We need a crop spraying drone, a quadcopter that carries 10 litres (10 kg) of liquid. We'd sell it through our farm machinery dealers to contractors who spray small, steep or wet fields where a tractor can't go. Plan on 3,000 a year. Dealers want a price farmers will accept, so building one should cost under €1,900 without battery and handset. One person has to unload it, unfold it, refill it and change batteries at the field edge, all without tools. Folded, with the propellers left on, it has to fit a truck bay 1.7 m by 0.7 m and 750 mm high. Ready to fly with an empty tank it may weigh 20 kg at most.

It must use the pack our dealers already stock: 44.4 V, 16 Ah, 163 x 88 x 225 mm, 4.8 kg. With a full tank I want 0.14 h of flight on no more than 3.5 kW, and the rotors at 3,000 rpm or less in hover, because we spray near houses. The tank should be empty within 5 minutes at 3 bar. Keep the nozzles at least 100 mm off the ground when it's parked, for stubble. It works outdoors in spray and gets hosed down, so IP65. Pilots land hard: a level landing with a full tank, at three times its weight, shouldn't break anything.

We have an assembly hall, a machine shop with mills, lathes and grinding, welding, sheet metal, a print room and a composites bench. Regular suppliers do castings, forgings, plastics of every sort, rubber, extrusions, circuit boards and surface treatment.

## Design

**What 10 kg of liquid asks of four rotors**

I budget 17.3 kg with battery and empty tank, so 27.3 kg full. That is 268 N, or 67 N per rotor in hover. The energy allowance is 3.5 kW x 0.14 h = 490 Wh, 69% of the pack's 710 Wh.

The power limit sets the discs. A 760 mm rotor sweeps 0.454 m², so 67 N needs 525 W in ideal air, 2.1 kW for four. With 0.8 for the blades and 0.85 for motor and controller, that is 3.1 kW. Rotors of 610 mm would need 3.85 kW by the same sum, so they lose. Six rotors of 620 mm sweep the same area and might survive a motor failure, but they add two arms, motors and controllers to a machine with a cost limit. I take four 30 x 9 inch rotors. One failed motor then brings it down, which stays open until the buyer says whether to add a parachute.

Thrust is estimated at 73 N at 3,000 rpm and 135 N at full throttle, twice the hover load. Hover then falls near 2,870 rpm.

**Direct drive**

In hover each shaft takes 525 / 0.8 = 656 W at 301 rad/s, which is 2.2 N·m. A bought frameless 100 rpm/V outrunner gives 2.5 N·m rated and 5 N·m peak. Torque rises with thrust, so 135 N asks for about 4.4 N·m. No reducer is needed. The 12 mm shaft runs in two 6901 bearings, 24 mm apart between centres.

The controller sits in a die-cast housing under its motor, on a pad that takes its heat. Two blades pass the arm at 96 Hz in hover and 143 Hz at 4,300 rpm. Webs tie the housing's clamp to its pillars to keep the drive's nodding above that; I estimate 180 Hz, to be tested.

**Folding past the ground and past each other**

From hinge pin to motor axis is 553 mm, but the arms are only 416 and 467 mm above the ground. Arms that fold downward would hit it, so they swing horizontally on vertical pins. The rear pair is 51 mm higher than the front, which lets the 40 mm tubes pass with 11 mm between them. The blades swing out along the arms.

At the lug face a rotor bends the arm with 67 N x 0.525 m = 35 N·m in hover and 71 N·m at full throttle. A side latch would hold this through a short lever, in one direction. A threaded collar pulls the arm's socket against spigot segments above and below the arm's axis, so it takes moments both ways, in flight and in landing. Its thread's strength and its preload after creep have yet to be worked out. It undoes by hand in four turns.

The arm tubes are carbon, 40 x 37 mm. Across the cross-pin hole the moment is 135 x 0.481 = 65 N·m on 1,460 mm³, or 44 MPa nominal. Aluminium tubes of that size would add about 0.4 kg over the four.

**One frame that is also the dry box**

Carbon plates on posts would carry the arms, but every electrical compartment would then be an extra box to seal. At 3,000 a year a mould pays for itself. One PA6-GF30 moulding holds the lugs, rails, battery bay and compartments. Its walls have 0.6° of draft, its pockets open up or down, and the lug windows widen outward for side slides. Beams and keels in the nose, and a bulkhead behind the battery, carry the arm moments. The highest tension at full thrust is estimated at 50 MPa, to be tested.

The ASA covers close on 3 mm foam gaskets, squeezed by a quarter to a third. The bay is 168 x 93 mm, which leaves 2.5 mm a side round the pack for foam pads.

**A tank that lifts out**

A flat tank on the rails, 266 x 242 mm, would hold 10 L in 155 mm, but with its liquid high and no sump. I drop a column between the rails instead. It takes about 4 L (208 cm² x 206 mm), brings the liquid's centre down by roughly 90 mm and ends in a drain. The tank lifts straight out, and a self-closing coupling seats again when it goes back.

The handle and the coupling's channel can't both draw from a two-part blow mould. So the HDPE shoulder is blown, the column is injection moulded, and the two are hot-plate welded.

**Spray under the front rotors**

Four 110-015 nozzles pass about 0.59 L/min each at 3 bar, 2.4 L/min together, so 10 L takes 4.2 minutes. The bought pump gives 5 L/min. A boom under the body would need its own fold. Forks hung from the front motor mounts fold with the arms and use the rotors' downwash. The tips stand at 120 mm.

**Legs for a hard landing**

Three times full weight is 803 N, 201 N per leg. The legs splay 20°, so at the crossbar the foot load acts 45.5 mm off: 9.1 N·m on 215 mm³ is 42 MPa in an 18 x 16 mm 6061-T6 tube. The skids stand on foam sleeves centred 108 mm beyond the legs, which bends them with 21.7 N·m, or 101 MPa in the same tube, which yields at about 240 MPa; its bolt holes lie near the neutral axis. The crossbars hold the legs together with 112 N. Carbon would save only about 0.2 kg over all these tubes, so cost decides for sawn aluminium in moulded clamps.

**Leads and hoses through the hinges**

Two 12 AWG leads and a signal lead enter each arm past a round guide on the hinge pin. A loose coil in the tube supplies the length that folding draws. A sealed plug inside the tube's far end lets a whole drive be changed without soldering. Leads between nose and tail lie in the rails, and slit seals go over them afterwards. The spray hose passes under the hinge pin, so folding doesn't stretch it.

**Building and servicing it**

The frame first takes the power board, pump and battery tray, then the landing gear. The arms are pinned and locked, and their looms are fed in from the far end. Drives, forks and radars follow, then avionics, seals and covers, and last the blades, tank and battery. Volume decides the processes: 12,000 motor mounts a year justify die casting, while brackets are laser cut and bent.

**Check against the brief**

- 10 L: estimated 11.4 L to the brim; to be tested.
- Mass, 20 kg: met by estimate, 17.3 kg.
- Pack: met, with 2.5 mm a side.
- 3.5 kW, 0.14 h and 3,000 rpm: to be tested; the sums give 3.1 kW for the rotors and 2,870 rpm.
- Height, 750 mm: met, 673 mm over the filler cap.
- Folded, 1.7 x 0.7 m: met, about 1.46 x 0.62 m with blades on.
- No tools for folding, refilling or battery change: met, with hand collars, a lift-out tank, a buckled strap and a plug.
- Unloading by one person: not shown. It is 12.5 kg without the battery, but the tank's handle lifts only the tank, so the frame needs grips.
- Empty in 5 minutes: 4.2 by nozzle rating; to be tested.
- Nozzles at 100 mm: met, 120 mm. The terrain radar hangs lower, at 98 mm.
- Hard landing: to be tested. The leg and skid tubes hold by the sums above; the frame, the moulded sockets and clamps and their screws are still open.
- IP65: to be tested. It depends on silicone round the leads as well as on the gaskets. The motors are vented, so coated windings and sealed bearings must be specified.
- €1,900: not costed; every piece must be priced before release. The one-piece frame, aluminium gear and four rotors serve it.

Still open: the transport clips hold an arm with only about 26 N (estimate), its own weight, so a rough road needs a strap, which isn't in the model yet. A full tank hides some of the sky from the satellite receiver in the nose; if it loses its fix in trials, it must be raised. There is no stop button on the machine; the handset disarms it and the battery plug isolates it. A risk assessment must settle whether that is enough. Separating a motor from its controller still needs soldering.

design.py (build123d, millimetres) builds the pieces and their assembly, and ends with product, the parts list, where each made piece names the folder of its shop programs. Its other words: bodies: what moves as one, the first standing still; joins: how the copies of a body hold; joints: a tree, each at 0 in the pose drawn; stops: copies that meet at the end of a range; followers: pushed along until they touch; cables: drawn only; order: each copy with the way it comes from, and how far; show: about six seconds of the product at work; slings: cloth or cord fast to two bodies; limbs: a latch, tab or flap that bends as part of its piece; carries: the load of its use; yearly: how many are made in a year; spec: the ratings, loads, sizes and flows of such a product; drives: what moves each axis; tools: tool points with their payload; balances: it walks, flies, swims or balances; tolerances: datums, sizes and fits that matter, by piece. Part 1 of 5:

FILE: design.py
"""Folding 10-litre crop spraying quadcopter. The nose points to -y; the origin lies on the ground under the tank."""

import math
from functools import cache

from build123d import *


DRAFT = 0.6  # degrees, on every moulded wall
LEAN, SHUT_OFF = [math.tan(math.radians(angle)) for angle in (DRAFT, 4)]  # SHUT_OFF: where the halves of a mould close on each other
X, Y, Z = Vector(1, 0, 0), Vector(0, 1, 0), Vector(0, 0, 1)
SIDES = (1, -1)
LEAD_IN = 0.5  # chamfer at the mouth of a fit

# Frame
WALL, RIB, BEAM = 3.2, 2.2, 4  # BEAM: the walls that carry the arms' moment
RAIL_IN, RAIL_OUT, RAIL_BOTTOM, RAIL_TOP = 88, 119, 386, 436
FLOOR_UNDER, FLOOR = 412, 415
NOSE_FRONT, NOSE_KINK, NOSE_BACK, NOSE_TIP_HALF, NOSE_HALF, NOSE_BOTTOM, NOSE_TOP = -233, -143, -88, 114, 131, 380, 443
TAIL_FRONT, TAIL_BACK, TAIL_HALF, TAIL_BOTTOM, TAIL_STEP, TAIL_TOP = 84, 222, 125, 382, 402, 492
TAIL_RAMP = (152, 181)
BAY_HALF, BAY_FRONT, BAY_BACK = 84, 88, 181  # battery bay 168 x 93
TUNNEL_HALF = 85
BELLY_ROWS, BELLY_COLUMNS = (-219, -204, -190, -176, -162, -146), (102, 116)
BEAMS_Y, BEAM_TOP, BEAM_RISE, KEELS_X = (BELLY_ROWS[0], BELLY_ROWS[4]), 430, 101, (86.5, 118)
TAIL_WALL, TAIL_COVE = 3, 2.5
FLANK_RIB, FLANK_RIBS_Y, FLANK_RIBS_Z = (1.4, 0.8), (-12, -4, 4, 12), (385, 390, 395)  # low ribs under the arm clips: width and height, places
TAIL_DRAIN, TAIL_DRAIN_AT, TAIL_DRAIN_END = 4, (62, 201), 403
NOTCH_X, NOTCH_WIDTH, CABLE_Z, SEAL_BORE, SEAL_SLIT = 103.5, 21, 425, 15, 0.6  # cable way through the rails
COUPLING_Y, COUPLING_PITCH, COUPLING_TAB, COUPLING_HOLE, COUPLING_HALF = -68, 20, 416, 18, 26
TONGUE_BOTTOM, RAIL_DRAIN = 400, 4
FLOOR_HOLE, FLOOR_HOLE_AT = 14, (74, -149)
RADAR_HOLE, RADAR_HOLE_AT = 4, (105, 160)
BREATHER_D, BREATHER_AT = 12, (-68, -190)
COAX_NOTCH, COAX_Y, LUG_DRAIN, LUG_DRAIN_AT = 2.4, 168, 3, (-24, 6)

# Arms: s runs along an arm from the face of its lug, t across it toward the side to which it folds
FRONT_LUG, REAR_LUG = (178, -209, 416), (175, 198, 467)
FRONT_SWEEP, REAR_SWEEP = -23, 25
MOTOR_S = 525  # gives a wheelbase of 1555
LUG_HALF, LUG_UNDER, LUG_WINDOW, LUG_ROOT, LUG_SKIN = 28, 28, 55, 66, 17.4
WINDOW_R, WEB_COVE, WEB_MOUTH, LUG_HAUNCH = 10, 4, 12, 16  # no sharp corner lies in the path of an arm's moment
LUG_RIBS_S, LUG_RIBS_T = (-15, -28), (-16, -4, 8, 20)
PIN_S, PIN_T, PIN_D, PIN_LENGTH, PIN_HEAD_Z, PIN_BORE = -28, 20, 6, 40, 21.5, 6.03
SLOT_HALF, CHEEK_IN, CHEEK_OUT, CHEEK_R, BUSH_D = 14.2, 9.2, 13, 8, 8
SPIGOT, LOCK_D, LOCK_ROOT, LOCK_PITCH, LOCK_START, LOCK_TURNS = 15, 50, 47.4, 4, 1.5, 3  # stub trapezoidal thread 50 x 4 on the lug
THREAD_FLANK, LOCK_CREST, LOCK_GROOVE, LOCK_PLAY, LOCK_LIE = 15, 1.2, 1.5, 0.4, 0.14  # the collar's groove is set off by LOCK_LIE, onto the loaded flank
LOCK_SLOPE = 1.7  # degrees: the mean slope of the thread over one of the spigot's two segments
LOCK_END, SLEEVE_D, SLEEVE_END, COLLAR_RING = 53, 44.2, 58, 2  # the collar's shoulder draws the socket against the spigot
COLLAR_D, COLLAR_START, COLLAR_TAPER, COLLAR_END, COLLAR_RIBS = 55, 1, 52, 70, 24
COLLAR_TAIL, RING_GROOVE_D, RING_GROOVE, RING_GROOVE_S = 40.8, 43.3, 2.65, 62  # the O-ring is squeezed by 17%
TUBE_D, TUBE_BORE, TUBE_START, TUBE_END = 40, 37, 18, 475
CROSS_PIN_S, CROSS_PIN_D, CROSS_PIN_LENGTH = 44, 4, 45
CABLE_SLOT, CABLE_PORTS, SOCKET_PORT, GUIDE_D, GUIDE_HALF, LUG_WEB = (20, 13), (12, 32), 18, 18, 8.5, (10.8, 15)  # from the body through a lug into an arm; a motor plug passes
COIL_S, COIL_R, COIL_PITCH, COIL_TURNS = 75, 12, 75, 3.5  # the slack of the loom in each tube
DRIVE_PLUG_S, DRIVE_PLUG_D, PLUG_COLLAR = (375, 425), 20, (38, 19, 10)
CLIP_Y, CLIP_REACH, CLIP_WIDTH, CLIP_PLATE, CLIP_PLATE_HALF, CLIP_HOLES_Y, CLIP_HOLES_Z = 107, 49, 18, 3, 16, (-12, 12), (-33, -65)
CLIP_D, CLIP_SET, CLIP_MOUTH, CLIP_WEB, CLIP_JAW_ROOT, CLIP_JAW_SPREAD = 46.6, (-0.7, 0, 0.45), 34, 3.2, (-16.5, 14), 6.5  # holds 26 N, the weight of its arm
CLIP_LIP = ((10.7, 18.7), (20, 22))
HOSE_CLIP_S, HOSE_CLIP_WIDTH, HOSE_DROP, HOSE_D = 242, 12, 30, 8

# Covers
SKIN, SHELL, GASKET, NOSE_GAP, GASKET_SHEET, GASKET_RIM = 2.2, 2.6, 2, 2.2, 3, (0, 3)  # closed-cell EPDM foam, squeezed by a third
NOSE_TIP, NOSE_CORNER, NOSE_VALLEY, NOSE_HEEL = (0, -316, 516), (91, -293, 504.5), (133, -185, 450.5), (NOSE_HALF, NOSE_BACK, 458)
NOSE_RIDGE, NOSE_SHOULDER, NOSE_LAND, NOSE_FLARE = (0, -166, 586), (80, -155, 570), 2, (-195, 480)  # NOSE_FLARE: y and z where the skirt leaves the flank
BROW, PANEL_HALF, PANEL_DEPTH, FACE_RAKE, FINS_X, FIN_TOP = 490, 81, 5, 0.25, (61, 68.5, 76), 448
CAMERA_BAY_HALF, CAMERA_BAY_TOP = 57, 410
COVER_SCREWS = ((50, -293, 513), (106, -211, 474), (85, -101, 474))  # x, y, seat
COVER_LIP, COVER_LIP_DEPTH, COVER_LIP_BACK, TUB_WELL = (3.5, 4.9), 2, 1, (87, -242)
SILL, SILL_WINDOW = NOSE_TOP + GASKET, ((62, -225), (68, -213), (97, -213), (97, -106))
TUB_SCREWS = ((72, -219), (109, -180), (70, -98))
TAIL_TIP, TAIL_CORNER, TAIL_NECK, TAIL_WING, TAIL_RAKE, TAIL_WING_BOTTOM, TAIL_BROW = (0, 285), (55, 272), (62, 250), 119, 0.22, 428, 476
TAIL_SCREWS = (40, 202)
DECK, DECK_TOP, DECK_RISE, HUMP_TOP, HUMP_Y = TAIL_TOP + GASKET, 515, 0.065, 531, 262
DECK_SCREW, WING_SCREWS, WING = (40, 265, 504), ((-15, -16), (-46, 20)), 2.6
ANTENNA_AT, ANTENNA_TOP, PLUG_Y, PLUG_SCREW_X = (145, 184), 553, 199, 20
ANTENNA_SCREW_X, COAX_JACK, COAX_Z, COAX_BARREL, COAX_LOOP = 9.5, (3.6, 4), 490.5, 7, 9
PLUG_SEAT, PLINTH, SOCKET_BODY, SOCKET_FLANGE, SOCKET_GASKET, MAIN_POLES_X = 524.5, (58, 28), (28, 14), (52, 22), (1, 0.8), 6.5  # the gasket as cut and as squeezed
TAIL_GRID, TAIL_GRID_Y, TAIL_GRID_DEPTH, WING_BORDER = (29, 4), (203, 219, 235, 251), 1.1, 101
TAIL_LIP, TAIL_FLAP, TAIL_FLAP_Y, TAIL_PANEL, TAIL_PANEL_DEPTH = (98, 191), ((23, 400), (16, 381)), 197, ((0, 458), (22, 437), (23, 395)), 0.6

# Tank
TANK_WALL, TANK_ROUND, TANK_COVE = 3, 7, 1
TANK_BACK, TANK_FRONT, TANK_KNEE, TANK_BEAK, TANK_HIP, TANK_HALF = 82.5, -85, 464, (-162, 587), 486, 134
NECK_AT, NECK_TILT, NECK_HEIGHT, NECK_BASE, NECK_BEAD, NECK_STEP = (0, -98, 613), 18, 38, 97, 99, (21.5, 23.5)
TANK_FOOT_BEVEL, TANK_CORNER_BEVEL = 446, 9
FLANK_LEAN, TANK_BEAK_HALF, TANK_BEVEL, TANK_TOP = 0.5, 66, ((-136, 585), (-76, 485)), ((-34, 634), (-12, 616), (58, 604), (81, 594))
SCOOP, SCOOP_DEPTH = ((78, 521), (-50, 510), (-85, 571), (-14, 598)), 8
HANDLE_WIDTH, HANDLE, HANDLE_EYE = 27, ((-55, 590), (-29, 670), (77, 661), (73, 555)), ((-32, 597), (-16, 655), (60, 648), (57, 578))
COLUMN_HALF, COLUMN_FRONT, COLUMN_BACK, COLUMN_CHAMFER, COLUMN_BOTTOM = 85, -77, 75, 25, 233
COLUMN_WALL, FLANGE = 2.4, 3
TANK_FLOOR, OUTLET_SEAT, OUTLET_SEAT_D = RAIL_TOP + FLANGE, RAIL_TOP + FLANGE + 1, 23
TANK_SEAM, WELD_LAND, WELD_LEDGE, MELT_STOCK = 448, 4.5, 0.5, 1  # the weld rib's width, how far it stands outside the wall, and what melts off each piece
SUMP, SUMP_FRONT, SUMP_CORNER = 217, -47, (32, 45)
CHANNEL_Y, CHANNEL_R, GROOVE_HALF, GROOVE_DEPTH = -80, 35, 21, 5
OUTLET_END, OUTLET_THREAD, OUTLET_HOLE, OUTLET_WASHER, OUTLET_ELBOW, SUCTION_D = 400, 425, 14, 1.5, (27, 456), 12  # the elbow inside the tank: its reach and height
FOOT_HEIGHT, FOOT_SCREWS = 42, ((46, 61), (60, 57))
DRAIN_BORE, DRAIN_END, DRAIN_CAP_D, DRAIN_CAP_BOTTOM, DRAIN_CAP_HEIGHT = 24, 198.5, 44, 194, 19
NECK_ROOT, NECK_THREAD, DRAIN_ROOT, DRAIN_THREAD = 93, 25, 34, 203  # root diameter and start of each neck's thread
CAP_PITCH, CAP_TURNS, CAP_DEPTH, CAP_CREST, CAP_GROOVE, CAP_PLAY, CAP_LIE = 4, 2, 2, 1, 1.4, 0.8, 0.28  # trapezoidal, 1.6 a side in mesh
CAP_D, CAP_HEIGHT, CAP_TOP, CAP_FLUTES, RING_D, RING_BORE, RING_Z = 118, 20, 42.5, 12, 112, 97.8, (6, 20)
TETHER_WIDTH, TETHER_THICK, TETHER_REACH, VENT_D = 22, 1, 70, 8
VENT_SHOULDER, VENT_CORD, TETHER_EYE = (13, 1.8), 1.5, 13.6  # the breather seats on its shoulder, on which the eye turns with 0.8 of end play
CAP_RING = (76, 80, 0.5)  # a shallow groove in the top of the cap
KNUCKLE_AT, KNUCKLE_D, KNUCKLE_HALF, TETHER_CURL, TETHER_WRAP = (-63, 12.5), 13, 14.5, 1.35, 280
FILLER_LIP, DRAIN_LIP, SEAL_LIP = 87.2, 28.8, 1.8  # O-rings of 85 and 28 are stretched by 2.6 and 2.9% on lips in the caps

# Landing gear
GEAR_D, GEAR_BORE, LEG_Y, SPLAY = 18, 16, 117, 20
SKID_X, SKID_Z, SKID_LENGTH, SLEEVE_OD, SLEEVE_BORE, SLEEVE_LENGTH = 234, 18, 600, 36, 17.4, 150
LEG_START, LEG_LENGTH, CROSSBAR_Z, CROSSBAR_LENGTH = GEAR_D / 2, 350, 143, 350
LEG_SCREWS_X, LEG_SCREWS_Y, LEG_PLATE, LEG_PLATE_X, LEG_PLATE_HALF = (95.5, 113), (-17, 17), 4, (87.5, 123), 26
SOCKET_D, SOCKET_LENGTH, SOCKET_EAR, SOCKET_EARS_Z, SOCKET_SEAT, EAR_HEIGHT = 24.6, 62, 16.5, (-35, -52), 4.6, 7
TEE_D, TEE_RUN, TEE_BRANCH, TEE_EAR, TEE_EAR_SEAT, TEE_SEAT, TEE_GAP, TEE_BOLT = 24, 36, 43, (36, 14.5), 2.6, 12, 0.3, 18
LEG_TOP = (NOSE_BOTTOM - SKID_Z) / math.cos(math.radians(SPLAY))  # along a leg from its skid
LEG_JOINT = (CROSSBAR_Z - SKID_Z) / math.cos(math.radians(SPLAY))
CROSSBAR_HOLES = [k * (SKID_X - LEG_JOINT * math.sin(math.radians(SPLAY)) - TEE_BOLT) for k in SIDES]
LEG_TOP_X = SKID_X - LEG_TOP * math.sin(math.radians(SPLAY))

# Propulsion: heights from the axis of the arm
MOTOR_D, MOUNT_BOTTOM, MOUNT_TOP, MOUNT_WALL, MOUNT_PAD = 88, -17, 9, 2.5, -11
CLAMP_D, CLAMP_START, CLAMP_END, CLAMP_SCREWS_X, CLAMP_SCREW_Y, CLAMP_EAR, TWIST_X, TWIST_SEAT = 45.5, -95, -46, (-87, -77), 26.5, 7, -58, 25
CLAMP_BORE, CLAMP_MOUTH, CLAMP_HOOP = TUBE_D + 0.1, 0.8, (6, 0.7)  # 0.10 to 0.16 of play on the ground tube until the screws close the slits
PILLAR_R, PILLAR_TOP, CARRIER_TOP, LEAD_HOLE, LEAD_HOLE_X, LAMP_HOLE_X = 33, 3, 12, 9.4, -33.5, -33
MOUNT_WEB, MOUNT_WEB_ROOT, MOUNT_WEB_FALL, MOUNT_WEB_COVE = 2.8, (-40.5, 13), 0.25, 1  # from the clamp's neck to the two nearest pillars
STATOR_D, STATOR_BORE, STATOR_Z, SLOTS, MAGNETS, AIR_GAP = 81, 54, (18, 38), 36, 40, 0.4
SHAFT_D, BEARING_D, BEARING_WIDTH, BEARINGS_Z, SHAFT_HEAD = 12, 24, 6, (8, 32), (16, 2)  # bearings 6901
BEARING_SEAT, SHIM = BEARING_D - 0.01, 0.2  # the shim is picked for 0.05 to 0.15 of end play
YOKE_BORE, BELL_Z, BELL_TOP, HUB_D, HUB_Z = 85, (15.5, 42), 45, 56, 51.5
BELL_BOSS, BELL_WEB, BELL_COVE, BELL_RIB, HEAD_RECESS, RECESS_R = 24, 4, 2.5, 2.6, 17.2, 0.4  # these carry the propeller's bending moment to the shaft
VANES, VENT_R, VANE_THICK = 12, (29.5, 39), 3  # they draw air in under the bell and up through the windings
HUB_PLATE, BLADE_ROOT, BLADE_EYE, FRICTION_WASHER, PIVOT_R, PIVOT_D, HUB_SCREW_R = 3, 8, 38, 1, 22, 10, 15
BLADE_BORE, BLADE_BOSS, EYE_THICK, WAVE_FITTED, WAVE_DRAWN = 12, 20, 5.6, 1, 1.2
PROP_PITCH, UNDERCAMBER = 229, 0.03  # 30 x 9 inch: 73 N at 3000 rpm and 135 N at full throttle, for 67 N in hover with a full tank
# radius, chord, share of the chord ahead of the pitch axis, thickness, share of the full twist
BLADE_ROWS = ((27, 29, 0.5, 5, 0), (42, 30, 0.5, 5.2, 0.03), (62, 38, 0.44, 5.3, 0.35), (85, 56, 0.38, 5, 0.72), (115, 66, 0.36, 4.6, 1), (160, 64, 0.36, 4.3, 1),
              (215, 57, 0.36, 3.9, 1), (270, 50, 0.36, 3.4, 1), (320, 42, 0.36, 2.8, 1), (358, 35, 0.35, 2.3, 1), (380, 23, 0.25, 1.8, 1))
BLADE_Z = HUB_Z + HUB_PLATE + WAVE_FITTED + FRICTION_WASHER + BLADE_ROOT / 2
HUB_GAP = WAVE_FITTED + BLADE_ROOT + 2 * FRICTION_WASHER

# Spray forks: heights from the ground
STEM_CUP_D, STEM_CUP, STEM_SLEEVE, STEM_FIT, STEM_SCREW_R, STEM_BOLTS_Z = 44, 20, 38, GEAR_D + 0.2, 16.5, (355, 256)
FORK_TOP, FORK_SOCKET, FORK_HALF, FORK_END, FORK_EYE_BOTTOM, FORK_EYE_D, FORK_WIDTH, FORK_DEPTH, FORK_SET = 240, 280, 100, 208, 184, 18, 16, 15, 13
STEM_BOTTOM, STEM_TOP = FORK_TOP + 3, FRONT_LUG[2] + MOUNT_BOTTOM - STEM_CUP
NOZZLE_THREAD, NOZZLE_TIP, NOZZLE_CAP_TOP, DRIP_STOP_Z, FORK_DRAIN = 12, 120, 147, 165, 8
NOZZLE_STUD, BARB_D, FERRULE_D = FORK_EYE_BOTTOM + 11, 6.2, 9.8  # the hose is crimped on a barb inside the fork's eye
NOZZLE_NUT, NOZZLE_AIM = (18, 6), 2  # the lock nut holds the fan where it is aimed; the free thread under it gives over a turn each way
FORK_CROSS_Z = 272
FORK_SPURS = (((16, 226), (24, 217), (30, 222)), ((80, 199), (85, 189), (93, 195)))

# Equipment
SHEET = 2
BELLY_Y, BELLY_SIZE, BELLY_HOLES, BELLY_Z = (-128, -196), (96, 62), (40, 26), 402
BELLY_SLOTS, BELLY_SLOT, BELLY_PITCH = 11, (44, 3.4), 6.5
UNIT_HOLES_X = (-3 * BELLY_PITCH, BELLY_PITCH)
TRAY_Z, TRAY_Y = 353, (88, 146)
DECKS_Y, DECKS_SIZE, DECKS_HOLES, DECKS_Z, STANDOFF = -165, (130, 100), (58, 43), 432, 40
RECEIVER_Y, RECEIVER_D, RECEIVER_SHEET, RECEIVER_WINDOW = -258, 60, 3, (96, 60)  # well ahead of the tank, whose liquid hides the satellites
BOARD_SIZE, BOARD_HOLES, BOARD_Z, BOARD_THICK = (210, 30), ((34, -9), (84, 9)), 476, 2
MOTOR_PLUGS_X, AUX_PLUGS_X, MAIN_HOLE = (72, 96), 49, 5.6  # the plugs stand above the rim, a finger's width apart
MOTOR_PINS, AUX_PINS = (7.2, 4.5), (5, 2.7)  # pitch and hole of the XT60 and XT30 sockets
BOARD_Y, BOARD_TOP = (BAY_BACK + TAIL_BACK) / 2, BOARD_Z + BOARD_THICK
BATTERY_SIZE, BATTERY_Z = (163, 88, 225), 357.6
PAD_SIZE, PAD_Z, BAY_PADS, TRAY_PADS_X, STRAP = (12, 54, 4), 464, (26, 25), (26, 73), (25, 1.2)  # foam, squeezed by a third
CAMERA_AT, CAMERA_SIZE, LAMP_X, CAMERA_SCREWS, CAMERA_CABLE = (-270, 380), (104, 30, 36), 34, (30, -245), (0, -264)
RADAR_SIZE, RADAR_Z, RADAR_HOLES_X, RADAR_HOLES_Z, TERRAIN_SIZE, TERRAIN_TOP, TERRAIN_HOLES = (84, 20, 78), 173, 30, (160, 198), (92, 70, 23), 121, (38, 20)


def flat(points, plane=Plane.XY):
    return plane * Face(Wire.make_polygon([(u, v, 0) for u, v in points]))


def across(half):
    """The whole outline of a right half."""
    return [*half, *[(-u, v) for u, v in reversed(half) if u]]


def oblong(u0, u1, v0, v1):
    return [(u0, v0), (u1, v0), (u1, v1), (u0, v1)]


def sides_of(points):
    """A point and the outward normal of each side of an outline."""
    pairs = list(zip(points, [*points[1:], points[0]]))
    turn = math.copysign(1, sum(a[0] * b[1] - b[0] * a[1] for a, b in pairs))
    return [(Vector(a), Vector(b[1] - a[1], a[0] - b[0]).normalized() * turn) for a, b in pairs]


def inset(points, by):
    sides = sides_of(points)
    return [tuple(p - (m + n) * (by / (1 + m.dot(n))))[:2] for (_, m), (p, n) in zip([sides[-1], *sides], sides)]


def trimmed(points, *limits):
    """What lies of a convex outline behind each (point, outward normal)."""
    for at, out in limits:
        reach, kept = [(Vector(p) - Vector(at)).dot(Vector(out)) for p in points], []
        for a, b, da, db in zip(points, [*points[1:], *points[:1]], reach, [*reach[1:], *reach[:1]]):
            kept += [a] * (da <= 0)
            if da * db < 0:
                kept.append(tuple(Vector(a) + (Vector(b) - Vector(a)) * (da / (da - db)))[:2])
        points = kept
    return points


def prism(points, start, end, draft=DRAFT, plane=Plane.XY):
    """A drafted extrusion: true to the outline at start, narrower toward end."""
    a = [plane.from_local_coords((u, v, start)) for u, v in points]
    b = [plane.from_local_coords((u, v, end)) for u, v in inset(points, abs(end - start) * math.tan(math.radians(draft)))]
    rims = [a, b, *[(a[k - 1], a[k], b[k], b[k - 1]) for k in range(len(a))]]
    return Solid(Shell([Face(Wire.make_polygon(rim)) for rim in rims])).fix()


def waisted(points, low, high, parting, draft=DRAFT, plane=Plane.XY):
    """Drafted both ways from the parting line."""
    return prism(points, parting, low, draft, plane) + prism(points, parting, high, draft, plane)


def rounded(body, radius, way=Z):
    """Rounds the edges that run along way."""
    return body.fillet(radius, [edge for edge in body.edges() if abs(edge.tangent_at().dot(way)) > 0.99])


def peg(d, start, way, length, draft=DRAFT):
    """A round boss or hole, d across at start."""
    plane = Plane(start, z_dir=way)
    if not draft:
        return Solid.make_cylinder(d / 2, length, plane)
    return Solid.make_cone(d / 2, d / 2 - length * math.tan(math.radians(draft)), length, plane)


def rod(d, start, way, length):
    return peg(d, start, way, length, 0)


def funnel(d, mouth, way, depth=LEAD_IN):
    """The lead-in of a hole that runs from its mouth along way."""
    return peg(d + 2 * depth, mouth, way, depth, 45)


def block(x0, x1, y0, y1, z0, z1):
    return Solid.make_box(abs(x1 - x0), abs(y1 - y0), abs(z1 - z0), Plane((min(x0, x1), min(y0, y1), min(z0, z1))))


def turned(profile, axis=Axis.Z):
    """A profile of (diameter, place along the axis), revolved."""
    out = Y if axis.direction.X else X
    return Solid.revolve(Face(Wire.make_polygon([axis.position + out * (d / 2) + axis.direction * h for d, h in profile])), 360, axis)


def wound(section, pitch, start, turns):
    """The turns of a right-hand thread about z, from a section of (diameter, place along the axis)."""
    path = Wire([Edge.make_helix(pitch, pitch, section[0][0] / 2)])
    turn = Solid.sweep(flat([(d / 2, z) for d, z in section], Plane.XZ), path, is_frenet=True)
    return [Pos(0, 0, start + k * pitch) * turn for k in range(turns)]


def thread_section(root, crest, width):
    """A trapezoidal ridge, or the groove in its nut."""
    base = width / 2 + (crest - root + 0.6) / 2 * math.tan(math.radians(THREAD_FLANK))
    return [(root - 0.6, -base), (crest, -width / 2), (crest, width / 2), (root - 0.6, base)]


def neck_thread(root, start):
    return wound(thread_section(root, root + 2 * CAP_DEPTH, CAP_CREST), CAP_PITCH, start, CAP_TURNS)


def cap_groove(root, start, way):
    """For a cap whose floor lies toward way: on the loaded flank, from outside its mouth to a quarter turn past the neck's thread."""
    turns = wound(thread_section(root, root + 2 * CAP_DEPTH + CAP_PLAY, CAP_GROOVE), CAP_PITCH, start + way * CAP_LIE - 2 * CAP_PITCH * (way > 0), CAP_TURNS + 2)
    return [Pos(0, 0, way * CAP_PITCH / 4) * Rot(0, 0, way * 90) * turn for turn in turns]


def facet(at, out):
    return Plane(at, z_dir=out)


def facet_through(a, b, c, toward):
    out = (Vector(b) - Vector(a)).cross(Vector(c) - Vector(a))
    return facet(a, out * math.copysign(1, out.dot(Vector(toward))))


def raked(a, b, rake, toward):
    """The facet under the edge a to b that draws in by rake for each millimetre down."""
    out = Vector(b[1] - a[1], a[0] - b[0]).normalized()
    out *= math.copysign(1, out.dot(Vector(toward)))
    return facet_through(a, b, Vector(a) - Z - out * rake, out)


def paired(*facets):
    return [*facets, *[facet((-f.origin.X, f.origin.Y, f.origin.Z), (-f.z_dir.X, f.z_dir.Y, f.z_dir.Z)) for f in facets]]


def hull(facets, wall=0.0, ends=()):
    """The body behind all facets, each set in by wall."""
    body = block(-500, 500, -500, 500, -100, 900)
    for plane in [*[f.offset(-wall) for f in facets], *ends]:
        body = body.split(plane, keep=Keep.BOTTOM)
    return body


def and_mirrored(shapes):
    return [*shapes, *[s.mirror(Plane.YZ) for s in shapes]]


def post(seat, way, length, screw=2.9, depth=9):
    """A screw boss that runs from its seat along way through a wall, and its two cores: the pilot hole, and a hole from behind if the boss is long."""
    seat, way = Vector(seat), Vector(way)
    long = length > depth + 4
    cores = [peg(0.82 * screw, seat, way, depth if long else length - 1.8)]
    if long:
        cores.append(peg(screw + 0.5, seat + way * (depth + 1.8), way, length - depth, -DRAFT))
    return peg(2.1 * screw + 0.6, seat, way, length - 0.4, -DRAFT), cores


def copy_names(name, numbers):
    return [f"{name}-{n}" for n in (range(1, numbers + 1) if isinstance(numbers, int) else numbers)]


class Arm:
    """Where an arm lies: side 1 is right, end -1 is front."""

    def __init__(self, name, side, end):
        (x, y, z), sweep = (FRONT_LUG, FRONT_SWEEP) if end < 0 else (REAR_LUG, REAR_SWEEP)
        self.name, self.side, self.end, self.hand, self.z = name, side, end, -side * end, z
        self.place = Pos(side * x, y, z) * Rot(0, 0, sweep if side > 0 else 180 - sweep)
        self.along, self.inward = self.place.x_axis.direction, self.place.y_axis.direction * self.hand
        self.motor = self.place * Pos(MOTOR_S, 0, 0)
        self.pin = self.at(PIN_S, PIN_T)
        self.lock = self.place * Rot(0, 90, 0) * Rot(0, 0, 90)
        wall = (TAIL_HALF if end < 0 else NOSE_HALF) - LEAN * abs(z + end * sum(CLIP_HOLES_Z) / 2 - RAIL_TOP)
        self.clip = Vector(side * (wall + CLIP_REACH), -end * CLIP_Y, z)
        reach = self.clip - self.pin
        self.fold = round(self.along.get_angle(reach) + math.degrees(math.asin(PIN_T / reach.length)), 2)

    def at(self, s, t=0.0, up=0.0):
        return self.place.position + self.along * s + self.inward * t + Z * up


ARMS = [Arm("front right", 1, -1), Arm("front left", -1, -1), Arm("rear left", -1, 1), Arm("rear right", 1, 1)]
RIGHT_ARMS = (ARMS[0], ARMS[3])
NECK = Plane(NECK_AT, x_dir=X, z_dir=Z.rotate(Axis.X, NECK_TILT))


# ---------------------------------------------------------------- Frame

NOSE_PLAN = across([(NOSE_TIP_HALF, NOSE_FRONT), (NOSE_HALF, NOSE_KINK), (NOSE_HALF, NOSE_BACK)])
TAIL_PLAN = oblong(-TAIL_HALF, TAIL_HALF, TAIL_FRONT, TAIL_BACK)
BAY_PLAN = oblong(-BAY_HALF, BAY_HALF, BAY_FRONT, BAY_BACK)


TONGUE_EDGE = [(RAIL_IN + 2, 28.2), (82.2, 20.4), (COLUMN_HALF - GROOVE_DEPTH + 0.7, 16.5)]
TONGUE_PLAN = [*TONGUE_EDGE, *[(x, -y) for x, y in TONGUE_EDGE[::-1]]]


def lug_plan(arm):
    """Root and tip on the outer side, then tip and root on the side to which the arm folds."""
    edge, half, root = (NOSE_FRONT, NOSE_HALF, NOSE_TIP_HALF) if arm.end < 0 else (TAIL_BACK, TAIL_HALF, TAIL_HALF)
    lug = arm.at(0)
    tip = arm.at(0, (edge - lug.Y) / arm.inward.Y)
    return [(root, edge), (tip.X, edge), tuple(arm.at(0, LUG_HALF))[:2], (half, lug.Y - arm.end * LUG_ROOT)]


def lug_top(arm):
    return NOSE_TOP if arm.end < 0 else TAIL_TOP


def lug_bay(arm, inner, outer, inner_r=0.0, outer_r=0.0):
    """A window between two places across a lug, with round corners. It widens outward, the way its slide draws."""
    half, ends = SLOT_HALF - (arm.pin.X - 105) * LEAN, [arm.at(0).Y + arm.end * out for out in (inner, outer)]
    bay = prism(oblong(*sorted(ends), arm.z - half, arm.z + half), 105, 270, -DRAFT, Plane.YZ)
    for y, radius in zip(ends, (inner_r, outer_r)):
        if radius:
            bay = bay.fillet(radius, [bay.edges().filter_by(lambda e: e.length > 150).sort_by_distance((105, y, arm.z + k * half))[0] for k in SIDES])
    return bay


def lug_back(arm):
    """Across a lug to the inside of its outer wall."""
    return abs(lug_plan(arm)[0][1] - arm.at(0).Y) - BEAM - 0.6


def lug_slot(arm, wide=0.0):
    """The window in which the socket's cheeks swing."""
    return lug_bay(arm, -LUG_WINDOW, lug_back(arm) + wide, WINDOW_R, 1.8)


def lug_web(arm):
    """Ties the shelves together behind the socket. It runs into them with coves, and its free edge is hollow."""
    (front, back), face = LUG_WEB, Plane(arm.at(0.6), arm.inward, arm.along)
    y0, y1 = sorted(arm.at(0).Y + arm.end * out for out in (front - WEB_COVE - 2, lug_back(arm) + 1))
    web = block(105, 200, y0, y1, arm.z - LUG_SKIN + 1, arm.z + LUG_SKIN - 1).split(face, keep=Keep.BOTTOM)
    mouth = rod(2 * WEB_MOUTH, arm.at(4, 0), -arm.inward, LUG_HALF)
    return web.cut(lug_bay(arm, -LUG_WINDOW, front, 0, WEB_COVE), lug_bay(arm, back, lug_back(arm), 1.8, 1.8), mouth)


def spigot_core(arm):
    """Hollows the two segments of a spigot."""
    ovals = [Wire.make_ellipse(19.8 + grow, 13.8 + grow, Plane((x, arm.at(SPIGOT / 2).Y, arm.z), x_dir=Z, z_dir=X)) for x, grow in ((160, -0.3), (270, 0.9))]
    return Solid.make_loft(ovals, True).split(facet(arm.at(0.6), arm.along), keep=Keep.TOP)


def lock_face(way):
    """Where socket and spigot meet, above (way 1) or below the cheeks."""
    return facet((SPIGOT, 0, way * (CHEEK_IN - 0.5)), X - Z * way * LEAN)


def spigot(arm):
    """Two threaded segments, above and below the cheeks. The thread is right-handed on every lug."""
    right = RIGHT_ARMS[arm.end > 0]
    sided = lambda shape: shape if arm.side > 0 else shape.mirror(Plane.YZ)
    edge = lug_plan(right)[0][1] - arm.end * (WALL + 0.2)
    ridge, segments = turned(thread_section(LOCK_ROOT, LOCK_D, LOCK_CREST)), []
    for k in SIDES:
        ridges = [Pos(0, 0, LOCK_START + (n + 0.5 - k / 4) * LOCK_PITCH) * Rot(0, k * LOCK_SLOPE, 0) * ridge for n in range(LOCK_TURNS)]
        stub = arm.lock * rod(LOCK_ROOT, (0, 0, -1), Z, SPIGOT + 2).fuse(*ridges)
        room = hull([facet((0, edge, arm.z + k * SLOT_HALF), Y * arm.end + Z * k * 0.1), facet((0, 0, arm.z), Z * -k), Plane(right.place * lock_face(k).location)])
        segments.append((stub & sided(room - lug_slot(right, 20))) - sided(spigot_core(right)))
    return segments


def lug_cells(arm, ribs_s, inner_t=LUG_RIBS_T):
    """Plans of the pockets between a lug's ribs. All ribs stand behind the spigot; those of inner_t run on to the root."""
    sides = sides_of(lug_plan(arm))
    room = trimmed(oblong(0, 300, -300, 300), *[(p - n * WALL, n) for p, n in sides[:3]], sides[3])
    cells = []
    for s0, s1 in zip((9, *ribs_s), (*ribs_s, -99)):
        ribs_t = LUG_RIBS_T if s0 > 0 else inner_t
        for t0, t1 in zip((-99, *ribs_t), (*ribs_t, 99)):
            limits = [(arm.at(s0 - RIB / 2), arm.along), (arm.at(s1 + RIB / 2), -arm.along), (arm.at(0, t0 + RIB / 2), -arm.inward), (arm.at(0, t1 - RIB / 2), arm.inward)]
            cells.append(trimmed(room, *limits))
    return [c for c in cells if c]


def make_lug(arm, box):
    plan, top, bottom = lug_plan(arm), lug_top(arm), arm.z - LUG_UNDER
    sides, knees = sides_of(plan), (RAIL_TOP, arm.z, RAIL_TOP)
    walls = [facet(p + Z * knee, n + Z * way * LEAN) for (p, n), knee in zip(sides, knees) for way in SIDES]
    lower = lug_cells(arm, LUG_RIBS_S)
    upper = lower if arm.end < 0 else lug_cells(arm, LUG_RIBS_S[:1], LUG_RIBS_T[::3])
    with BuildPart() as lug:
        add(hull([*walls, facet(sides[3][0] + sides[3][1] * 2, sides[3][1]), facet((0, 0, top), Z), facet((0, 0, bottom), -Z)]))
        add(lug_slot(arm) - box, mode=Mode.SUBTRACT)
        add(lug_web(arm) - box)
        add([prism(c, top, arm.z + LUG_SKIN) for c in upper] + [prism(c, bottom, arm.z - LUG_SKIN) for c in lower], mode=Mode.SUBTRACT)
        # The pockets at the heel follow the round end of the window, and make a hollow post of it
        ends = sorted(arm.at(0).Y + arm.end * out for out in (-LUG_WINDOW - WALL, LUG_HALF))
        skin = rounded(block(100, 200, *ends, arm.z - LUG_SKIN, arm.z + LUG_SKIN), WINDOW_R + WALL, X)
        add([prism(cells[-1], face, arm.z + way * WALL / 2) - skin for cells, face, way in ((upper, top, 1), (lower, bottom, -1))], mode=Mode.SUBTRACT)
        # Hinge bosses, with room for the pin's head and nut
        for way, seat in ((Z, PIN_HEAD_Z), (-Z, PIN_LENGTH - PIN_HEAD_Z)):
            add(peg(12, arm.pin + way * seat, -way, seat - LUG_SKIN + 1, -DRAFT))
            add(peg(13, arm.pin + way * seat, way, 12, -DRAFT), mode=Mode.SUBTRACT)
        if arm.end > 0:
            for t in LUG_RIBS_T:  # gussets
                s = (TAIL_HALF - arm.at(0, t).X) / arm.along.X
                web = prism([tuple(arm.at(u, t + v))[:2] for u, v in oblong(s - 2.2, s + 27, -RIB / 2 + 0.1, RIB / 2 - 0.1)], bottom + 2, TAIL_STEP + 6)
                add(web.split(facet(arm.at(s + 25, t, -LUG_UNDER), arm.along * 30 - Z * 26), keep=Keep.BOTTOM))
            haunch = prism(oblong(TAIL_HALF - 2, TAIL_HALF + LUG_HAUNCH, TAIL_BACK - WALL, TAIL_BACK - 0.3), bottom + 0.3, bottom - LUG_HAUNCH + 2)
            add(haunch - rod(2 * LUG_HAUNCH, (TAIL_HALF + LUG_HAUNCH - 0.5, TAIL_BACK, bottom - LUG_HAUNCH + 0.2), -Y, 5))
            add(peg(LUG_DRAIN, arm.at(*LUG_DRAIN_AT, LUG_SKIN + 0.1), -Z, 5), mode=Mode.SUBTRACT)
            for s, t in WING_SCREWS:
                boss, cores = post(arm.at(s, t, DECK - arm.z), -Z, DECK - arm.z - SLOT_HALF - 0.8)
                add(boss)
                add(cores, mode=Mode.SUBTRACT)
    return lug.part


def frame_rooms(grow=0.0):
    """The pockets that open upward: nose compartment, rails, the sides of the battery bay, power compartment, the seat of the coupling and the cable notches."""
    low = FLOOR - grow
    nose = prism(trimmed(inset(NOSE_PLAN, WALL - grow), ((0, NOSE_FRONT + BEAM - grow), -Y)), NOSE_TOP + 1, low)
    # Between these two, the back of the bay runs on at full height to both rear lugs as a bulkhead
    inner, bulkhead = TAIL_HALF - TAIL_WALL, (BAY_BACK + 0.5, BAY_BACK + BEAM - 0.3)
    plans = oblong(BAY_HALF + TAIL_WALL, inner, TAIL_FRONT + TAIL_WALL, bulkhead[0]), oblong(-inner, inner, bulkhead[1], TAIL_BACK - BEAM + 0.3)
    side, tail = [rounded(prism(inset(plan, -grow), TAIL_TOP + 1, low), TAIL_COVE + grow) for plan in plans]
    rail = prism(inset(oblong(RAIL_IN, RAIL_OUT, NOSE_BACK - BEAM, TAIL_FRONT + BEAM), BEAM - grow), RAIL_TOP + 0.1, RAIL_BOTTOM + BEAM - grow)
    seat = prism(oblong(-BAY_HALF, BAY_HALF, NOSE_BACK - 0.3 - grow, COUPLING_Y + 24), COUPLING_TAB - grow, NOSE_TOP + 1, -DRAFT)
    seat &= hull(paired(facet((COUPLING_HALF + grow, 0, COUPLING_TAB), X - Z * SHUT_OFF)))
    notches = [prism(oblong(NOTCH_X - NOTCH_WIDTH / 2 - grow, NOTCH_X + NOTCH_WIDTH / 2 + grow, y - 6, y + 6), low, TAIL_TOP + 1, -DRAFT) for y in (NOSE_BACK - 1.5, TAIL_FRONT + 1.5)]
    return [nose, tail, seat, *and_mirrored([side, rail, *notches])]


def frame_hollows():
    """The pockets that open downward: the pump tunnel and the ribbed cells on either side."""
    inner = trimmed(inset(NOSE_PLAN, WALL + 0.2), ((0, NOSE_FRONT + BEAM + 0.2), -Y))
    cells = [prism(trimmed(inner, ((TUNNEL_HALF, 0), X), ((-TUNNEL_HALF, 0), -X)), NOSE_BOTTOM, FLOOR_UNDER)]
    right, edge = [], TUNNEL_HALF + 3 - RIB / 2
    for y0, y1 in zip((-999, *BELLY_ROWS), (*BELLY_ROWS, 999)):
        columns = LEG_SCREWS_X if y1 > 0 else BELLY_COLUMNS[: 1 + (y0 >= BEAMS_Y[1])]
        for x0, x1 in zip((edge, *columns), (*columns, 999)):
            right.append(prism(trimmed(inner, ((0, y0 + RIB / 2), -Y), ((0, y1 - RIB / 2), Y), ((x0 + RIB / 2, 0), -X), ((x1 - RIB / 2, 0), X)), NOSE_BOTTOM, FLOOR_UNDER))
    inner, rows = inset(TAIL_PLAN, WALL + 0.2), (TAIL_RAMP[0], 168, BAY_BACK + 2.3)
    for y0, y1 in zip((-999, *rows), (*rows, 999)):
        columns = LEG_SCREWS_X if y0 < 0 else ()
        for x0, x1 in zip((BAY_HALF + 2.3, *columns), (*columns, 999)):
            right.append(prism(trimmed(inner, ((0, y0 + RIB / 2), -Y), ((0, y1 - RIB / 2), Y), ((x0 + RIB / 2, 0), -X), ((x1 - RIB / 2, 0), X)), TAIL_BOTTOM, FLOOR_UNDER))
    right += [prism(oblong(x0 + RIB / 2, x1 - RIB / 2, rows[-1] + RIB / 2, TAIL_BACK - WALL), TAIL_BOTTOM, FLOOR_UNDER) for x0, x1 in ((0, TAIL_SCREWS[0]), (TAIL_SCREWS[0], BAY_HALF + 2.3))]
    return cells + and_mirrored(right)


def frame_beams():
    """Two beams across the nose and two keels from each rail: they carry the front arms' moment across the frame."""
    room, half = inset(NOSE_PLAN, WALL / 2), BEAM / 2 - 0.35
    strip = lambda y, start=-200, end=200: trimmed(room, ((0, y - half), -Y), ((0, y + half), Y), ((start, 0), -X), ((end, 0), X))
    up, down = lambda plan, top: prism(plan, top, FLOOR - 1, -DRAFT), lambda plan, bottom: prism(plan, bottom, FLOOR_UNDER + 1, -DRAFT)
    front, rear = BEAMS_Y
    whole = [up(strip(front), BEAM_TOP), up(strip(rear), BEAM_TOP), down(strip(rear), NOSE_BOTTOM)]
    right = [up(strip(y, BEAM_RISE), NOSE_TOP - 1) for y in BEAMS_Y]
    right += [up(oblong(x - half, x + half, end, NOSE_BACK - 1.5), BEAM_TOP) for x, end in zip(KEELS_X, (NOSE_FRONT + 2, rear))]
    return whole + and_mirrored(right)


def flank_ribs():
    """A grid under the clip on the nose and upright ribs under that on the tail, on the right side."""
    wide, high = FLANK_RIB
    bars = [(NOSE_HALF, y - CLIP_Y, y - CLIP_Y, FLANK_RIBS_Z[0], FLANK_RIBS_Z[-1]) for y in FLANK_RIBS_Y]
    bars += [(NOSE_HALF, FLANK_RIBS_Y[0] - CLIP_Y, FLANK_RIBS_Y[-1] - CLIP_Y, z, z) for z in FLANK_RIBS_Z]
    bars += [(TAIL_HALF, y + CLIP_Y, y + CLIP_Y, FLANK_RIBS_Z[1], RAIL_TOP - 4) for y in FLANK_RIBS_Y]
    return [prism(inset(oblong(y0 - 0.1, y1 + 0.1, z0 - 0.1, z1 + 0.1), 0.1 - wide / 2), half - 1, half + high - 0.4, 2, Plane.YZ) for half, y0, y1, z0, z1 in bars]


def port_of(arm, x):
    """On the axis of the cable port behind a lug."""
    return Vector(arm.side * x, arm.at(0).Y - arm.end * CABLE_PORTS[arm.end > 0], arm.z + 6.2 * (arm.end < 0))


def frame_side_holes():
    """Pilot holes for the arm clips and the cable ports of the lugs, on the right side."""
    holes = [peg(2.3, (arm.clip.X - CLIP_REACH - 9, arm.clip.Y + y, arm.z + z * arm.end), X, 10, -DRAFT) for arm in RIGHT_ARMS for y in CLIP_HOLES_Y for z in CLIP_HOLES_Z]
    for arm in RIGHT_ARMS:
        with BuildPart() as port:
            with BuildSketch(Plane(port_of(arm, 114), x_dir=Y, z_dir=X)):
                SlotOverall(*CABLE_SLOT)
            extrude(amount=20, taper=-DRAFT)
        holes.append(port.part)
    return holes

@cache
def make_frame():
    nose = waisted(NOSE_PLAN, NOSE_BOTTOM, NOSE_TOP, RAIL_TOP)
    tail = waisted(TAIL_PLAN, TAIL_BOTTOM, TAIL_TOP, RAIL_TOP)
    ups = [((x, y, z - SKIN), z - SKIN - FLOOR_UNDER) for x, y, z in COVER_SCREWS[1:2]] + [((x, y, SILL), SILL - FLOOR_UNDER) for x, y in TUB_SCREWS]
    posts = [post(seat, -Z, length) for seat, length in ups]
    posts += [post((BELLY_HOLES[0], y + k * BELLY_HOLES[1], BELLY_Z + SHEET), Z, FLOOR - BELLY_Z - SHEET + 0.3) for y in BELLY_Y for k in SIDES]
    posts += [post((*TAIL_SCREWS, TAIL_STEP), Z, FLOOR - TAIL_STEP)]
    posts += [post((x, end * LEG_Y + y, z), Z, FLOOR - z, 4.2, 14) for end, z in ((-1, NOSE_BOTTOM), (1, TAIL_BOTTOM)) for x in LEG_SCREWS_X for y in LEG_SCREWS_Y]
    # Bosses for the inserts under the electronics trays and the power board
    for seat in [(DECKS_HOLES[0], DECKS_Y + k * DECKS_HOLES[1], DECKS_Z) for k in SIDES] + [(x, BOARD_Y + y, BOARD_Z - STANDOFF) for x, y in BOARD_HOLES]:
        posts.append((peg(8, seat, -Z, seat[2] - FLOOR + 1, -DRAFT), [peg(4, seat, -Z, seat[2] - FLOOR + 0.8)]))
    with BuildPart() as frame:
        add([nose, tail, *and_mirrored([prism(oblong(RAIL_IN, RAIL_OUT, NOSE_BACK - 2, TAIL_FRONT + 2), RAIL_TOP, RAIL_BOTTOM)])])
        add(waisted(BAY_PLAN, TAIL_BOTTOM - 1, TAIL_TOP + 1, RAIL_TOP, -DRAFT), mode=Mode.SUBTRACT)
        with BuildSketch(Plane.YZ):
            Polygon((TAIL_RAMP[0], TAIL_BOTTOM), (TAIL_RAMP[0], 370), (230, 370), (230, TAIL_STEP), (TAIL_RAMP[1], TAIL_STEP), align=None)
        extrude(amount=TAIL_HALF + 5, both=True, mode=Mode.SUBTRACT)
        add(frame_rooms() + frame_hollows(), mode=Mode.SUBTRACT)
        add(frame_beams() + and_mirrored(flank_ribs()))
        add(and_mirrored([make_lug(arm, box) for arm, box in zip(RIGHT_ARMS, (nose, tail))]))
        add([segment for arm in ARMS for segment in spigot(arm)])
        # Tongues on the rails run in the grooves of the tank's column and centre it over the coupling
        add(and_mirrored([prism(TONGUE_PLAN, RAIL_TOP, TONGUE_BOTTOM) - prism(trimmed(inset(TONGUE_PLAN, SHELL), ((RAIL_IN + 0.3, 0), X)), TONGUE_BOTTOM, RAIL_TOP - SHELL)]))
        add([rod(RAIL_DRAIN, (k * NOTCH_X, 0, RAIL_BOTTOM - 1), Z, 6) for k in SIDES] + [rod(TAIL_DRAIN, (*TAIL_DRAIN_AT, FLOOR_UNDER - 1), Z, 5)], mode=Mode.SUBTRACT)
        # Tab for the tank coupling
        with BuildSketch(Plane.XY.offset(COUPLING_TAB)):
            with Locations((0, COUPLING_Y)):
                Circle(17.5)
            Polygon((-25, NOSE_BACK - 2), (25, NOSE_BACK - 2), (25, COUPLING_Y - 8), (13, COUPLING_Y + 15), (-13, COUPLING_Y + 15), (-25, COUPLING_Y - 8), align=None)
        extrude(amount=-2.8)
        # Screw bosses, and pads behind the screws of the arm clips
        add(and_mirrored([boss for boss, _ in posts]))
        pads = []
        for y in CLIP_HOLES_Y:
            for half, at, spans in ((NOSE_HALF, -CLIP_Y, ((FLOOR - 1, NOSE_TOP - 3), (FLOOR_UNDER + 1, 396))), (TAIL_HALF, CLIP_Y, ((FLOOR - 1, TAIL_TOP - 6),))):
                pads += [prism(oblong(half - 6.4, half - 1.5, at + y - 3.5, at + y + 3.5), *span) for span in spans]
        add(and_mirrored(pads))
        add(and_mirrored([core for _, cores in posts for core in cores]), mode=Mode.SUBTRACT)
        add(and_mirrored(frame_side_holes()), mode=Mode.SUBTRACT)
        # Ways for the antenna, radar and pump leads, and the hole for the breather
        notch = prism(oblong(TAIL_HALF - 6, TAIL_HALF + 2, COAX_Y - COAX_NOTCH / 2, COAX_Y + COAX_NOTCH / 2), TAIL_TOP - COAX_NOTCH, TAIL_TOP + 3, -DRAFT)
        ways = [rod(d, (*at, FLOOR_UNDER - 1), Z, 5) for d, at in ((FLOOR_HOLE, FLOOR_HOLE_AT), (RADAR_HOLE, RADAR_HOLE_AT), (BREATHER_D + 0.3, BREATHER_AT))]
        add(and_mirrored([rounded(notch, 1.1, X)]) + ways, mode=Mode.SUBTRACT)
        holes = [cut for arm in ARMS for cut in (rod(PIN_BORE, arm.pin - Z * 40, Z, 80), funnel(PIN_BORE, arm.pin + Z * PIN_HEAD_Z, -Z))]
        holes.append(rod(COUPLING_HOLE, (0, COUPLING_Y, COUPLING_TAB - 5), Z, 6))
        add(holes + [rod(3.4, (i * COUPLING_PITCH / 2, COUPLING_Y + k * COUPLING_PITCH / 2, COUPLING_TAB - 5), Z, 6) for i in SIDES for k in SIDES], mode=Mode.SUBTRACT)
    return frame.part


def make_cable_seal(top):
    """Fills a notch at the end of a rail. It is slit, and goes over the looms once they are laid."""
    height = top - FLOOR
    with BuildPart() as seal:
        with BuildSketch():
            Polygon(*across([(NOTCH_WIDTH / 2, 0), (NOTCH_WIDTH / 2 + height * LEAN, height)]), align=None)
            with Locations((0, CABLE_Z - FLOOR + 0.5)):
                Circle(SEAL_BORE / 2, mode=Mode.SUBTRACT)
            Rectangle(SEAL_SLIT, SEAL_BORE, mode=Mode.SUBTRACT)
        extrude(amount=3)
    return seal.part


def make_front_cable_seal():
    return make_cable_seal(NOSE_TOP)


def make_rear_cable_seal():
    return make_cable_seal(TAIL_TOP)


# ---------------------------------------------------------------- Covers

def nose_seam(up=0.0, way=1):
    """The two planes on which the nose cover meets the tub, facing up (way 1) or down."""
    return [facet_through(NOSE_VALLEY, Vector(NOSE_VALLEY) + X, end, Z * way).offset(up * way) for end in (NOSE_CORNER, NOSE_HEEL)]


def above_seam(up=0.0):
    return hull([], 0, nose_seam(up, -1))


def well(seat):
    """A cup that sinks a screw into a sloping cover, and what is cut from it."""
    seat = Vector(seat)
    return peg(10.6, seat - Z * SKIN, Z, 30, -DRAFT), [peg(7, seat, Z, 32, -DRAFT), rod(3.3, seat - Z * 3, Z, 4)]


def nose_cover_form(wall=0.0, below=0.0):
    rise = Z * NOSE_GAP
    top = facet_through(Vector(NOSE_TIP) + rise, NOSE_RIDGE, Vector(NOSE_CORNER) + rise, Z)
    side = facet_through(Vector(NOSE_CORNER) + rise, NOSE_SHOULDER, Vector(NOSE_HEEL) + rise, X)
    land = Vector(NOSE_HEEL) + rise + Z * NOSE_LAND
    back = [facet_through(land, land + X, NOSE_RIDGE, Y), facet(land, Y + Z * 2 * LEAN)]
    bevel = facet(Vector(NOSE_CORNER) + rise, (top.z_dir + side.z_dir).normalized() + (Vector(NOSE_SHOULDER) - Vector(NOSE_CORNER)).normalized() * 0.02)
    # The skirt flares out over the front lugs
    (y, z), out = NOSE_FLARE, side.z_dir
    apex = Vector(side.origin.X - (out.Y * (y - side.origin.Y) + out.Z * (z - side.origin.Z)) / out.X, y, z)
    skirt = [facet_through(apex, Vector(NOSE_VALLEY) + rise, Vector(end) + rise, X) for end in (NOSE_CORNER, NOSE_HEEL)]
    flanks, *flares = [hull([*paired(top, bevel, flank), *back], wall, nose_seam(NOSE_GAP - below, -1)) for flank in (side, *skirt)]
    return flanks + flares


def nose_rim(rake):
    """The facets under the seam, all round. The front ones stand back, clear of the tub's raked face."""
    front = raked(NOSE_TIP, NOSE_CORNER, rake, -Y).offset(-COVER_LIP_BACK)
    return [*paired(front, raked(NOSE_CORNER, NOSE_VALLEY, rake, X), raked(NOSE_VALLEY, NOSE_HEEL, rake, X)), facet(NOSE_HEEL, Y - Z * rake)]


@cache
def make_nose_cover():
    wells = [well((k * x, y, z)) for x, y, z in COVER_SCREWS for k in SIDES]
    with BuildPart() as cover:
        add(nose_cover_form())
        # Inside, a land bears on the whole gasket, and a lip keeps the gasket in and locates the cover in the tub
        add(hull(nose_rim(2 * LEAN), COVER_LIP[0], nose_seam(-COVER_LIP_DEPTH, -1)) - above_seam(NOSE_GAP + 0.5))
        add(nose_cover_form(SKIN, 8) & hull(nose_rim(-2 * LEAN), COVER_LIP[1]), mode=Mode.SUBTRACT)
        add([cup & nose_cover_form(SKIN / 2) for cup, _ in wells])
        add([cut for _, cuts in wells for cut in cuts], mode=Mode.SUBTRACT)
    return cover.part


NOSE_RIM = across([p[:2] for p in (NOSE_TIP, NOSE_CORNER, NOSE_VALLEY, NOSE_HEEL)])


SEAM_PLANES = [Plane((0, *NOSE_VALLEY[1:]), x_dir=X, z_dir=plane.z_dir) for plane in nose_seam()]


def nose_gasket_blank(saved=0.0):
    """In the flat, with the kink of the seam on y = 0; saved is what the bend takes off the front."""
    rim = [(x, (y - NOSE_VALLEY[1]) / SEAM_PLANES[y > NOSE_VALLEY[1]].z_dir.Z + saved * (y <= NOSE_VALLEY[1])) for x, y in NOSE_RIM]
    return flat(inset(rim, GASKET_RIM[0])) - flat(inset(rim, GASKET_RIM[1]))


@cache
def make_nose_gasket():
    with BuildPart() as gasket:
        strip = extrude(nose_gasket_blank(), GASKET_SHEET, Z, mode=Mode.PRIVATE)
        add([plane * (strip & block(-200, 200, 0, k * 200, 0, 5)).solid() for plane, k in zip(SEAM_PLANES, (-1, 1))])
        with BuildSketch(Plane.YZ) as valley:  # the outside of the bend is round
            ends = [tuple(plane.from_local_coords((0, k * 200)))[1:] for plane, k in zip(SEAM_PLANES, (-1, 1))]
            Polygon(ends[0], NOSE_VALLEY[1:], ends[1], (0, NOSE_RIDGE[2]), align=None)
            fillet(valley.vertices().sort_by(Axis.Y)[0], 2 * GASKET_SHEET)
        extrude(amount=NOSE_HALF + 5, both=True, mode=Mode.INTERSECT)
    return gasket.part


def nose_faces():
    return paired(raked(NOSE_TIP, NOSE_CORNER, FACE_RAKE, -Y))


def nose_tub_form(wall=0.0):
    sides = paired(raked(NOSE_CORNER, NOSE_VALLEY, 2 * LEAN, X), raked(NOSE_VALLEY, NOSE_HEEL, 2 * LEAN, X))
    body = hull([*nose_faces(), *sides, facet(NOSE_HEEL, Y - Z * 2 * LEAN), facet((0, 0, NOSE_BOTTOM), -Z)], wall, [facet((0, 0, 530), Z)])
    panel = hull([*paired(facet((PANEL_HALF, 0, BROW), X + Z * 0.03), facet((0, -300, BROW + 2), (0.09, 0.9, 1))), facet((0, NOSE_FRONT - 10, 0), Y)], -wall)
    panel -= hull(nose_faces(), PANEL_DEPTH + wall)
    camera_bay = prism(inset(oblong(-CAMERA_BAY_HALF, CAMERA_BAY_HALF, -340, NOSE_FRONT + 9), -wall), CAMERA_BAY_TOP + wall, NOSE_BOTTOM - 5, -DRAFT)
    behind = prism(oblong(-200, 200, NOSE_FRONT - 0.1 - wall, 0), SILL + wall, NOSE_BOTTOM - 5, -DRAFT)
    return body - panel - camera_bay - behind


@cache
def make_nose_tub():
    x, y, z = COVER_SCREWS[0]
    *behind, seat = COVER_SCREWS[2]
    bosses = [post((x, y, z - SKIN), -Z, 70), post((*CAMERA_SCREWS, CAMERA_BAY_TOP), Z, 11), post((*behind, seat - SKIN), -Z, seat - SKIN - SILL)]
    with BuildPart() as tub:
        add(nose_tub_form())
        # Vent fins on both cheeks
        face = nose_faces()[0].offset(-PANEL_DEPTH)
        for at in FINS_X:
            y = face.origin.Y - (face.z_dir.X * (at - face.origin.X) + face.z_dir.Z * (FIN_TOP - face.origin.Z)) / face.z_dir.Y
            add(and_mirrored([prism(oblong(at - 1.7, at + 1.7, y + 0.9, y + 30), FIN_TOP, NOSE_BOTTOM) & hull(nose_faces(), -1.5)]))
        add([nose_tub_form(SHELL), above_seam()], mode=Mode.SUBTRACT)
        # The sill runs all round on the gasket of the frame's rim. It is open in the middle, and two posts of the frame pass it
        window = rounded(prism(across(SILL_WINDOW), SILL - 1, SILL + SHELL + 1, -DRAFT), 3)
        add([window, *and_mirrored([rod(9, (*COVER_SCREWS[1][:2], SILL - 1), Z, SHELL + 2)])], mode=Mode.SUBTRACT)
        add(and_mirrored([bosses[0][0] & nose_tub_form(SHELL / 2), peg(6.7, (*CAMERA_SCREWS, CAMERA_BAY_TOP + 11), -Z, 10, -DRAFT), bosses[2][0], peg(12.4, (*TUB_WELL, NOSE_BOTTOM + 1), Z, 4.4)]))
        holes = [*[core for _, cores in bosses for core in cores], peg(8, (*TUB_WELL, NOSE_BOTTOM), Z, 3), *[rod(3.3, (u, v, SILL - 1), Z, 5) for u, v in TUB_SCREWS]]
        add([*and_mirrored(holes), rod(FLOOR_HOLE, (*CAMERA_CABLE, CAMERA_BAY_TOP - 1), Z, 5)], mode=Mode.SUBTRACT)
    return tub.part


def rim_gasket(plan):
    """Lies on a rim of the frame, 3.2 wide."""
    with BuildPart() as gasket:
        with BuildSketch():
            Polygon(*plan, align=None)
            Polygon(*inset(plan, WALL), align=None, mode=Mode.SUBTRACT)
        extrude(amount=GASKET_SHEET)
    return gasket.part


@cache
def make_tub_gasket():
    return rim_gasket(inset(NOSE_PLAN, 0.3))


TAIL_FACE = facet((0, TAIL_BACK + 0.05, RAIL_TOP), Z * LEAN - Y)


def tail_edges():
    return [[(*p, DECK) for p in pair] for pair in ((TAIL_TIP, TAIL_CORNER), (TAIL_CORNER, TAIL_NECK), (TAIL_NECK, (TAIL_WING, TAIL_BACK)))]


def tail_shell_form(wall=0.0):
    back, flank, wing = tail_edges()
    ends = [facet((0, 0, DECK + wall), Z), TAIL_FACE.offset(wall)]
    centre = lambda step, z: hull([*paired(raked(*back, TAIL_RAKE, Y).offset(-step), raked(*flank, 0.08, X).offset(-step), facet((TAIL_NECK[0] - step, 0, DECK), X - Z * 0.07)), facet((0, 0, z), -Z)], wall, ends)
    wings = lambda step, z: hull([*paired(raked(*wing, 0.05, Y).offset(-step), facet((TAIL_WING - 7 - 2 * step, 0, DECK), X - Z * 0.05), facet((0, 0, z - 8), (0.15, 0, -1))), facet((0, TAIL_NECK[1] + 1 - step, DECK), Y - Z * 0.05)], wall, ends)
    # A border frames the sunken panel of each wing
    border = hull([raked(*wing, 0.05, Y), facet((TAIL_WING - 7, 0, DECK), X - Z * 0.05), facet((WING_BORDER, 0, DECK), -X - Z * 0.02), facet((0, 0, TAIL_WING_BOTTOM - 12), (0.15, 0, -1))], wall, ends)
    return centre(0, TAIL_BROW) + centre(3, TAIL_STEP - SHELL) + wings(0, TAIL_BROW - 4) + wings(2, TAIL_WING_BOTTOM - 4) + and_mirrored([border])


def gate_relief():
    """A notch in the rim of the tail shell, under the gate of the deck."""
    return prism(oblong(-6, 6, TAIL_TIP[1] - 8, TAIL_TIP[1] + 2), DECK - 0.6, DECK + 1, -5)


@cache
def make_tail_shell():
    x, y, z = DECK_SCREW
    boss, _ = post((x, y, z - SKIN), -Z, 90)
    with BuildPart() as shell:
        add(tail_shell_form())
        # A lip runs forward under the frame and takes the screws
        with BuildSketch(Plane.XY.offset(TAIL_STEP - SHELL)):
            with Locations((0, TAIL_LIP[1])):
                RectangleRounded(TAIL_LIP[0], 38, 5, align=(Align.CENTER, Align.MIN))
            with Locations(*[(k * TAIL_SCREWS[0], TAIL_SCREWS[1]) for k in SIDES]):
                Circle(1.65, mode=Mode.SUBTRACT)
        extrude(amount=SHELL)
        # A grid of low ribs under the floor, and the flap in front of it
        (half, bars), floor = TAIL_GRID, TAIL_STEP - SHELL
        ribs = [oblong(-half, half, y - 0.7, y + 0.7) for y in TAIL_GRID_Y] + [oblong(x - 0.6, x + 0.6, TAIL_GRID_Y[0], TAIL_GRID_Y[-1]) for k in range(bars) for x in [(half - 1) * (2 * k / (bars - 1) - 1)]]
        (root, high), (tip, low) = TAIL_FLAP
        flap = prism(oblong(-root, root, TAIL_FLAP_Y - 1.1, TAIL_FLAP_Y + 1.1), high, low, 1) & hull(paired(facet((root, 0, high), (high - low, 0, tip - root))))
        add([flap, *[prism(rib, floor + 0.2, floor - TAIL_GRID_DEPTH, 2) for rib in ribs]])
        # A sunken panel in the back
        panel = prism(across(TAIL_PANEL), -TAIL_TIP[1], -TAIL_NECK[1], 0, Plane.XZ) - hull(paired(raked(*tail_edges()[0], TAIL_RAKE, Y)), 3 + TAIL_PANEL_DEPTH)
        add([tail_shell_form(SHELL), panel], mode=Mode.SUBTRACT)
        add(and_mirrored([boss & (tail_shell_form(SHELL / 2) + block(-60, 60, 240, 280, DECK, z))]))
        add([*and_mirrored([peg(2.45, (x, y, z - SKIN), -Z, 26, 0.55)]), gate_relief()], mode=Mode.SUBTRACT)
    return shell.part
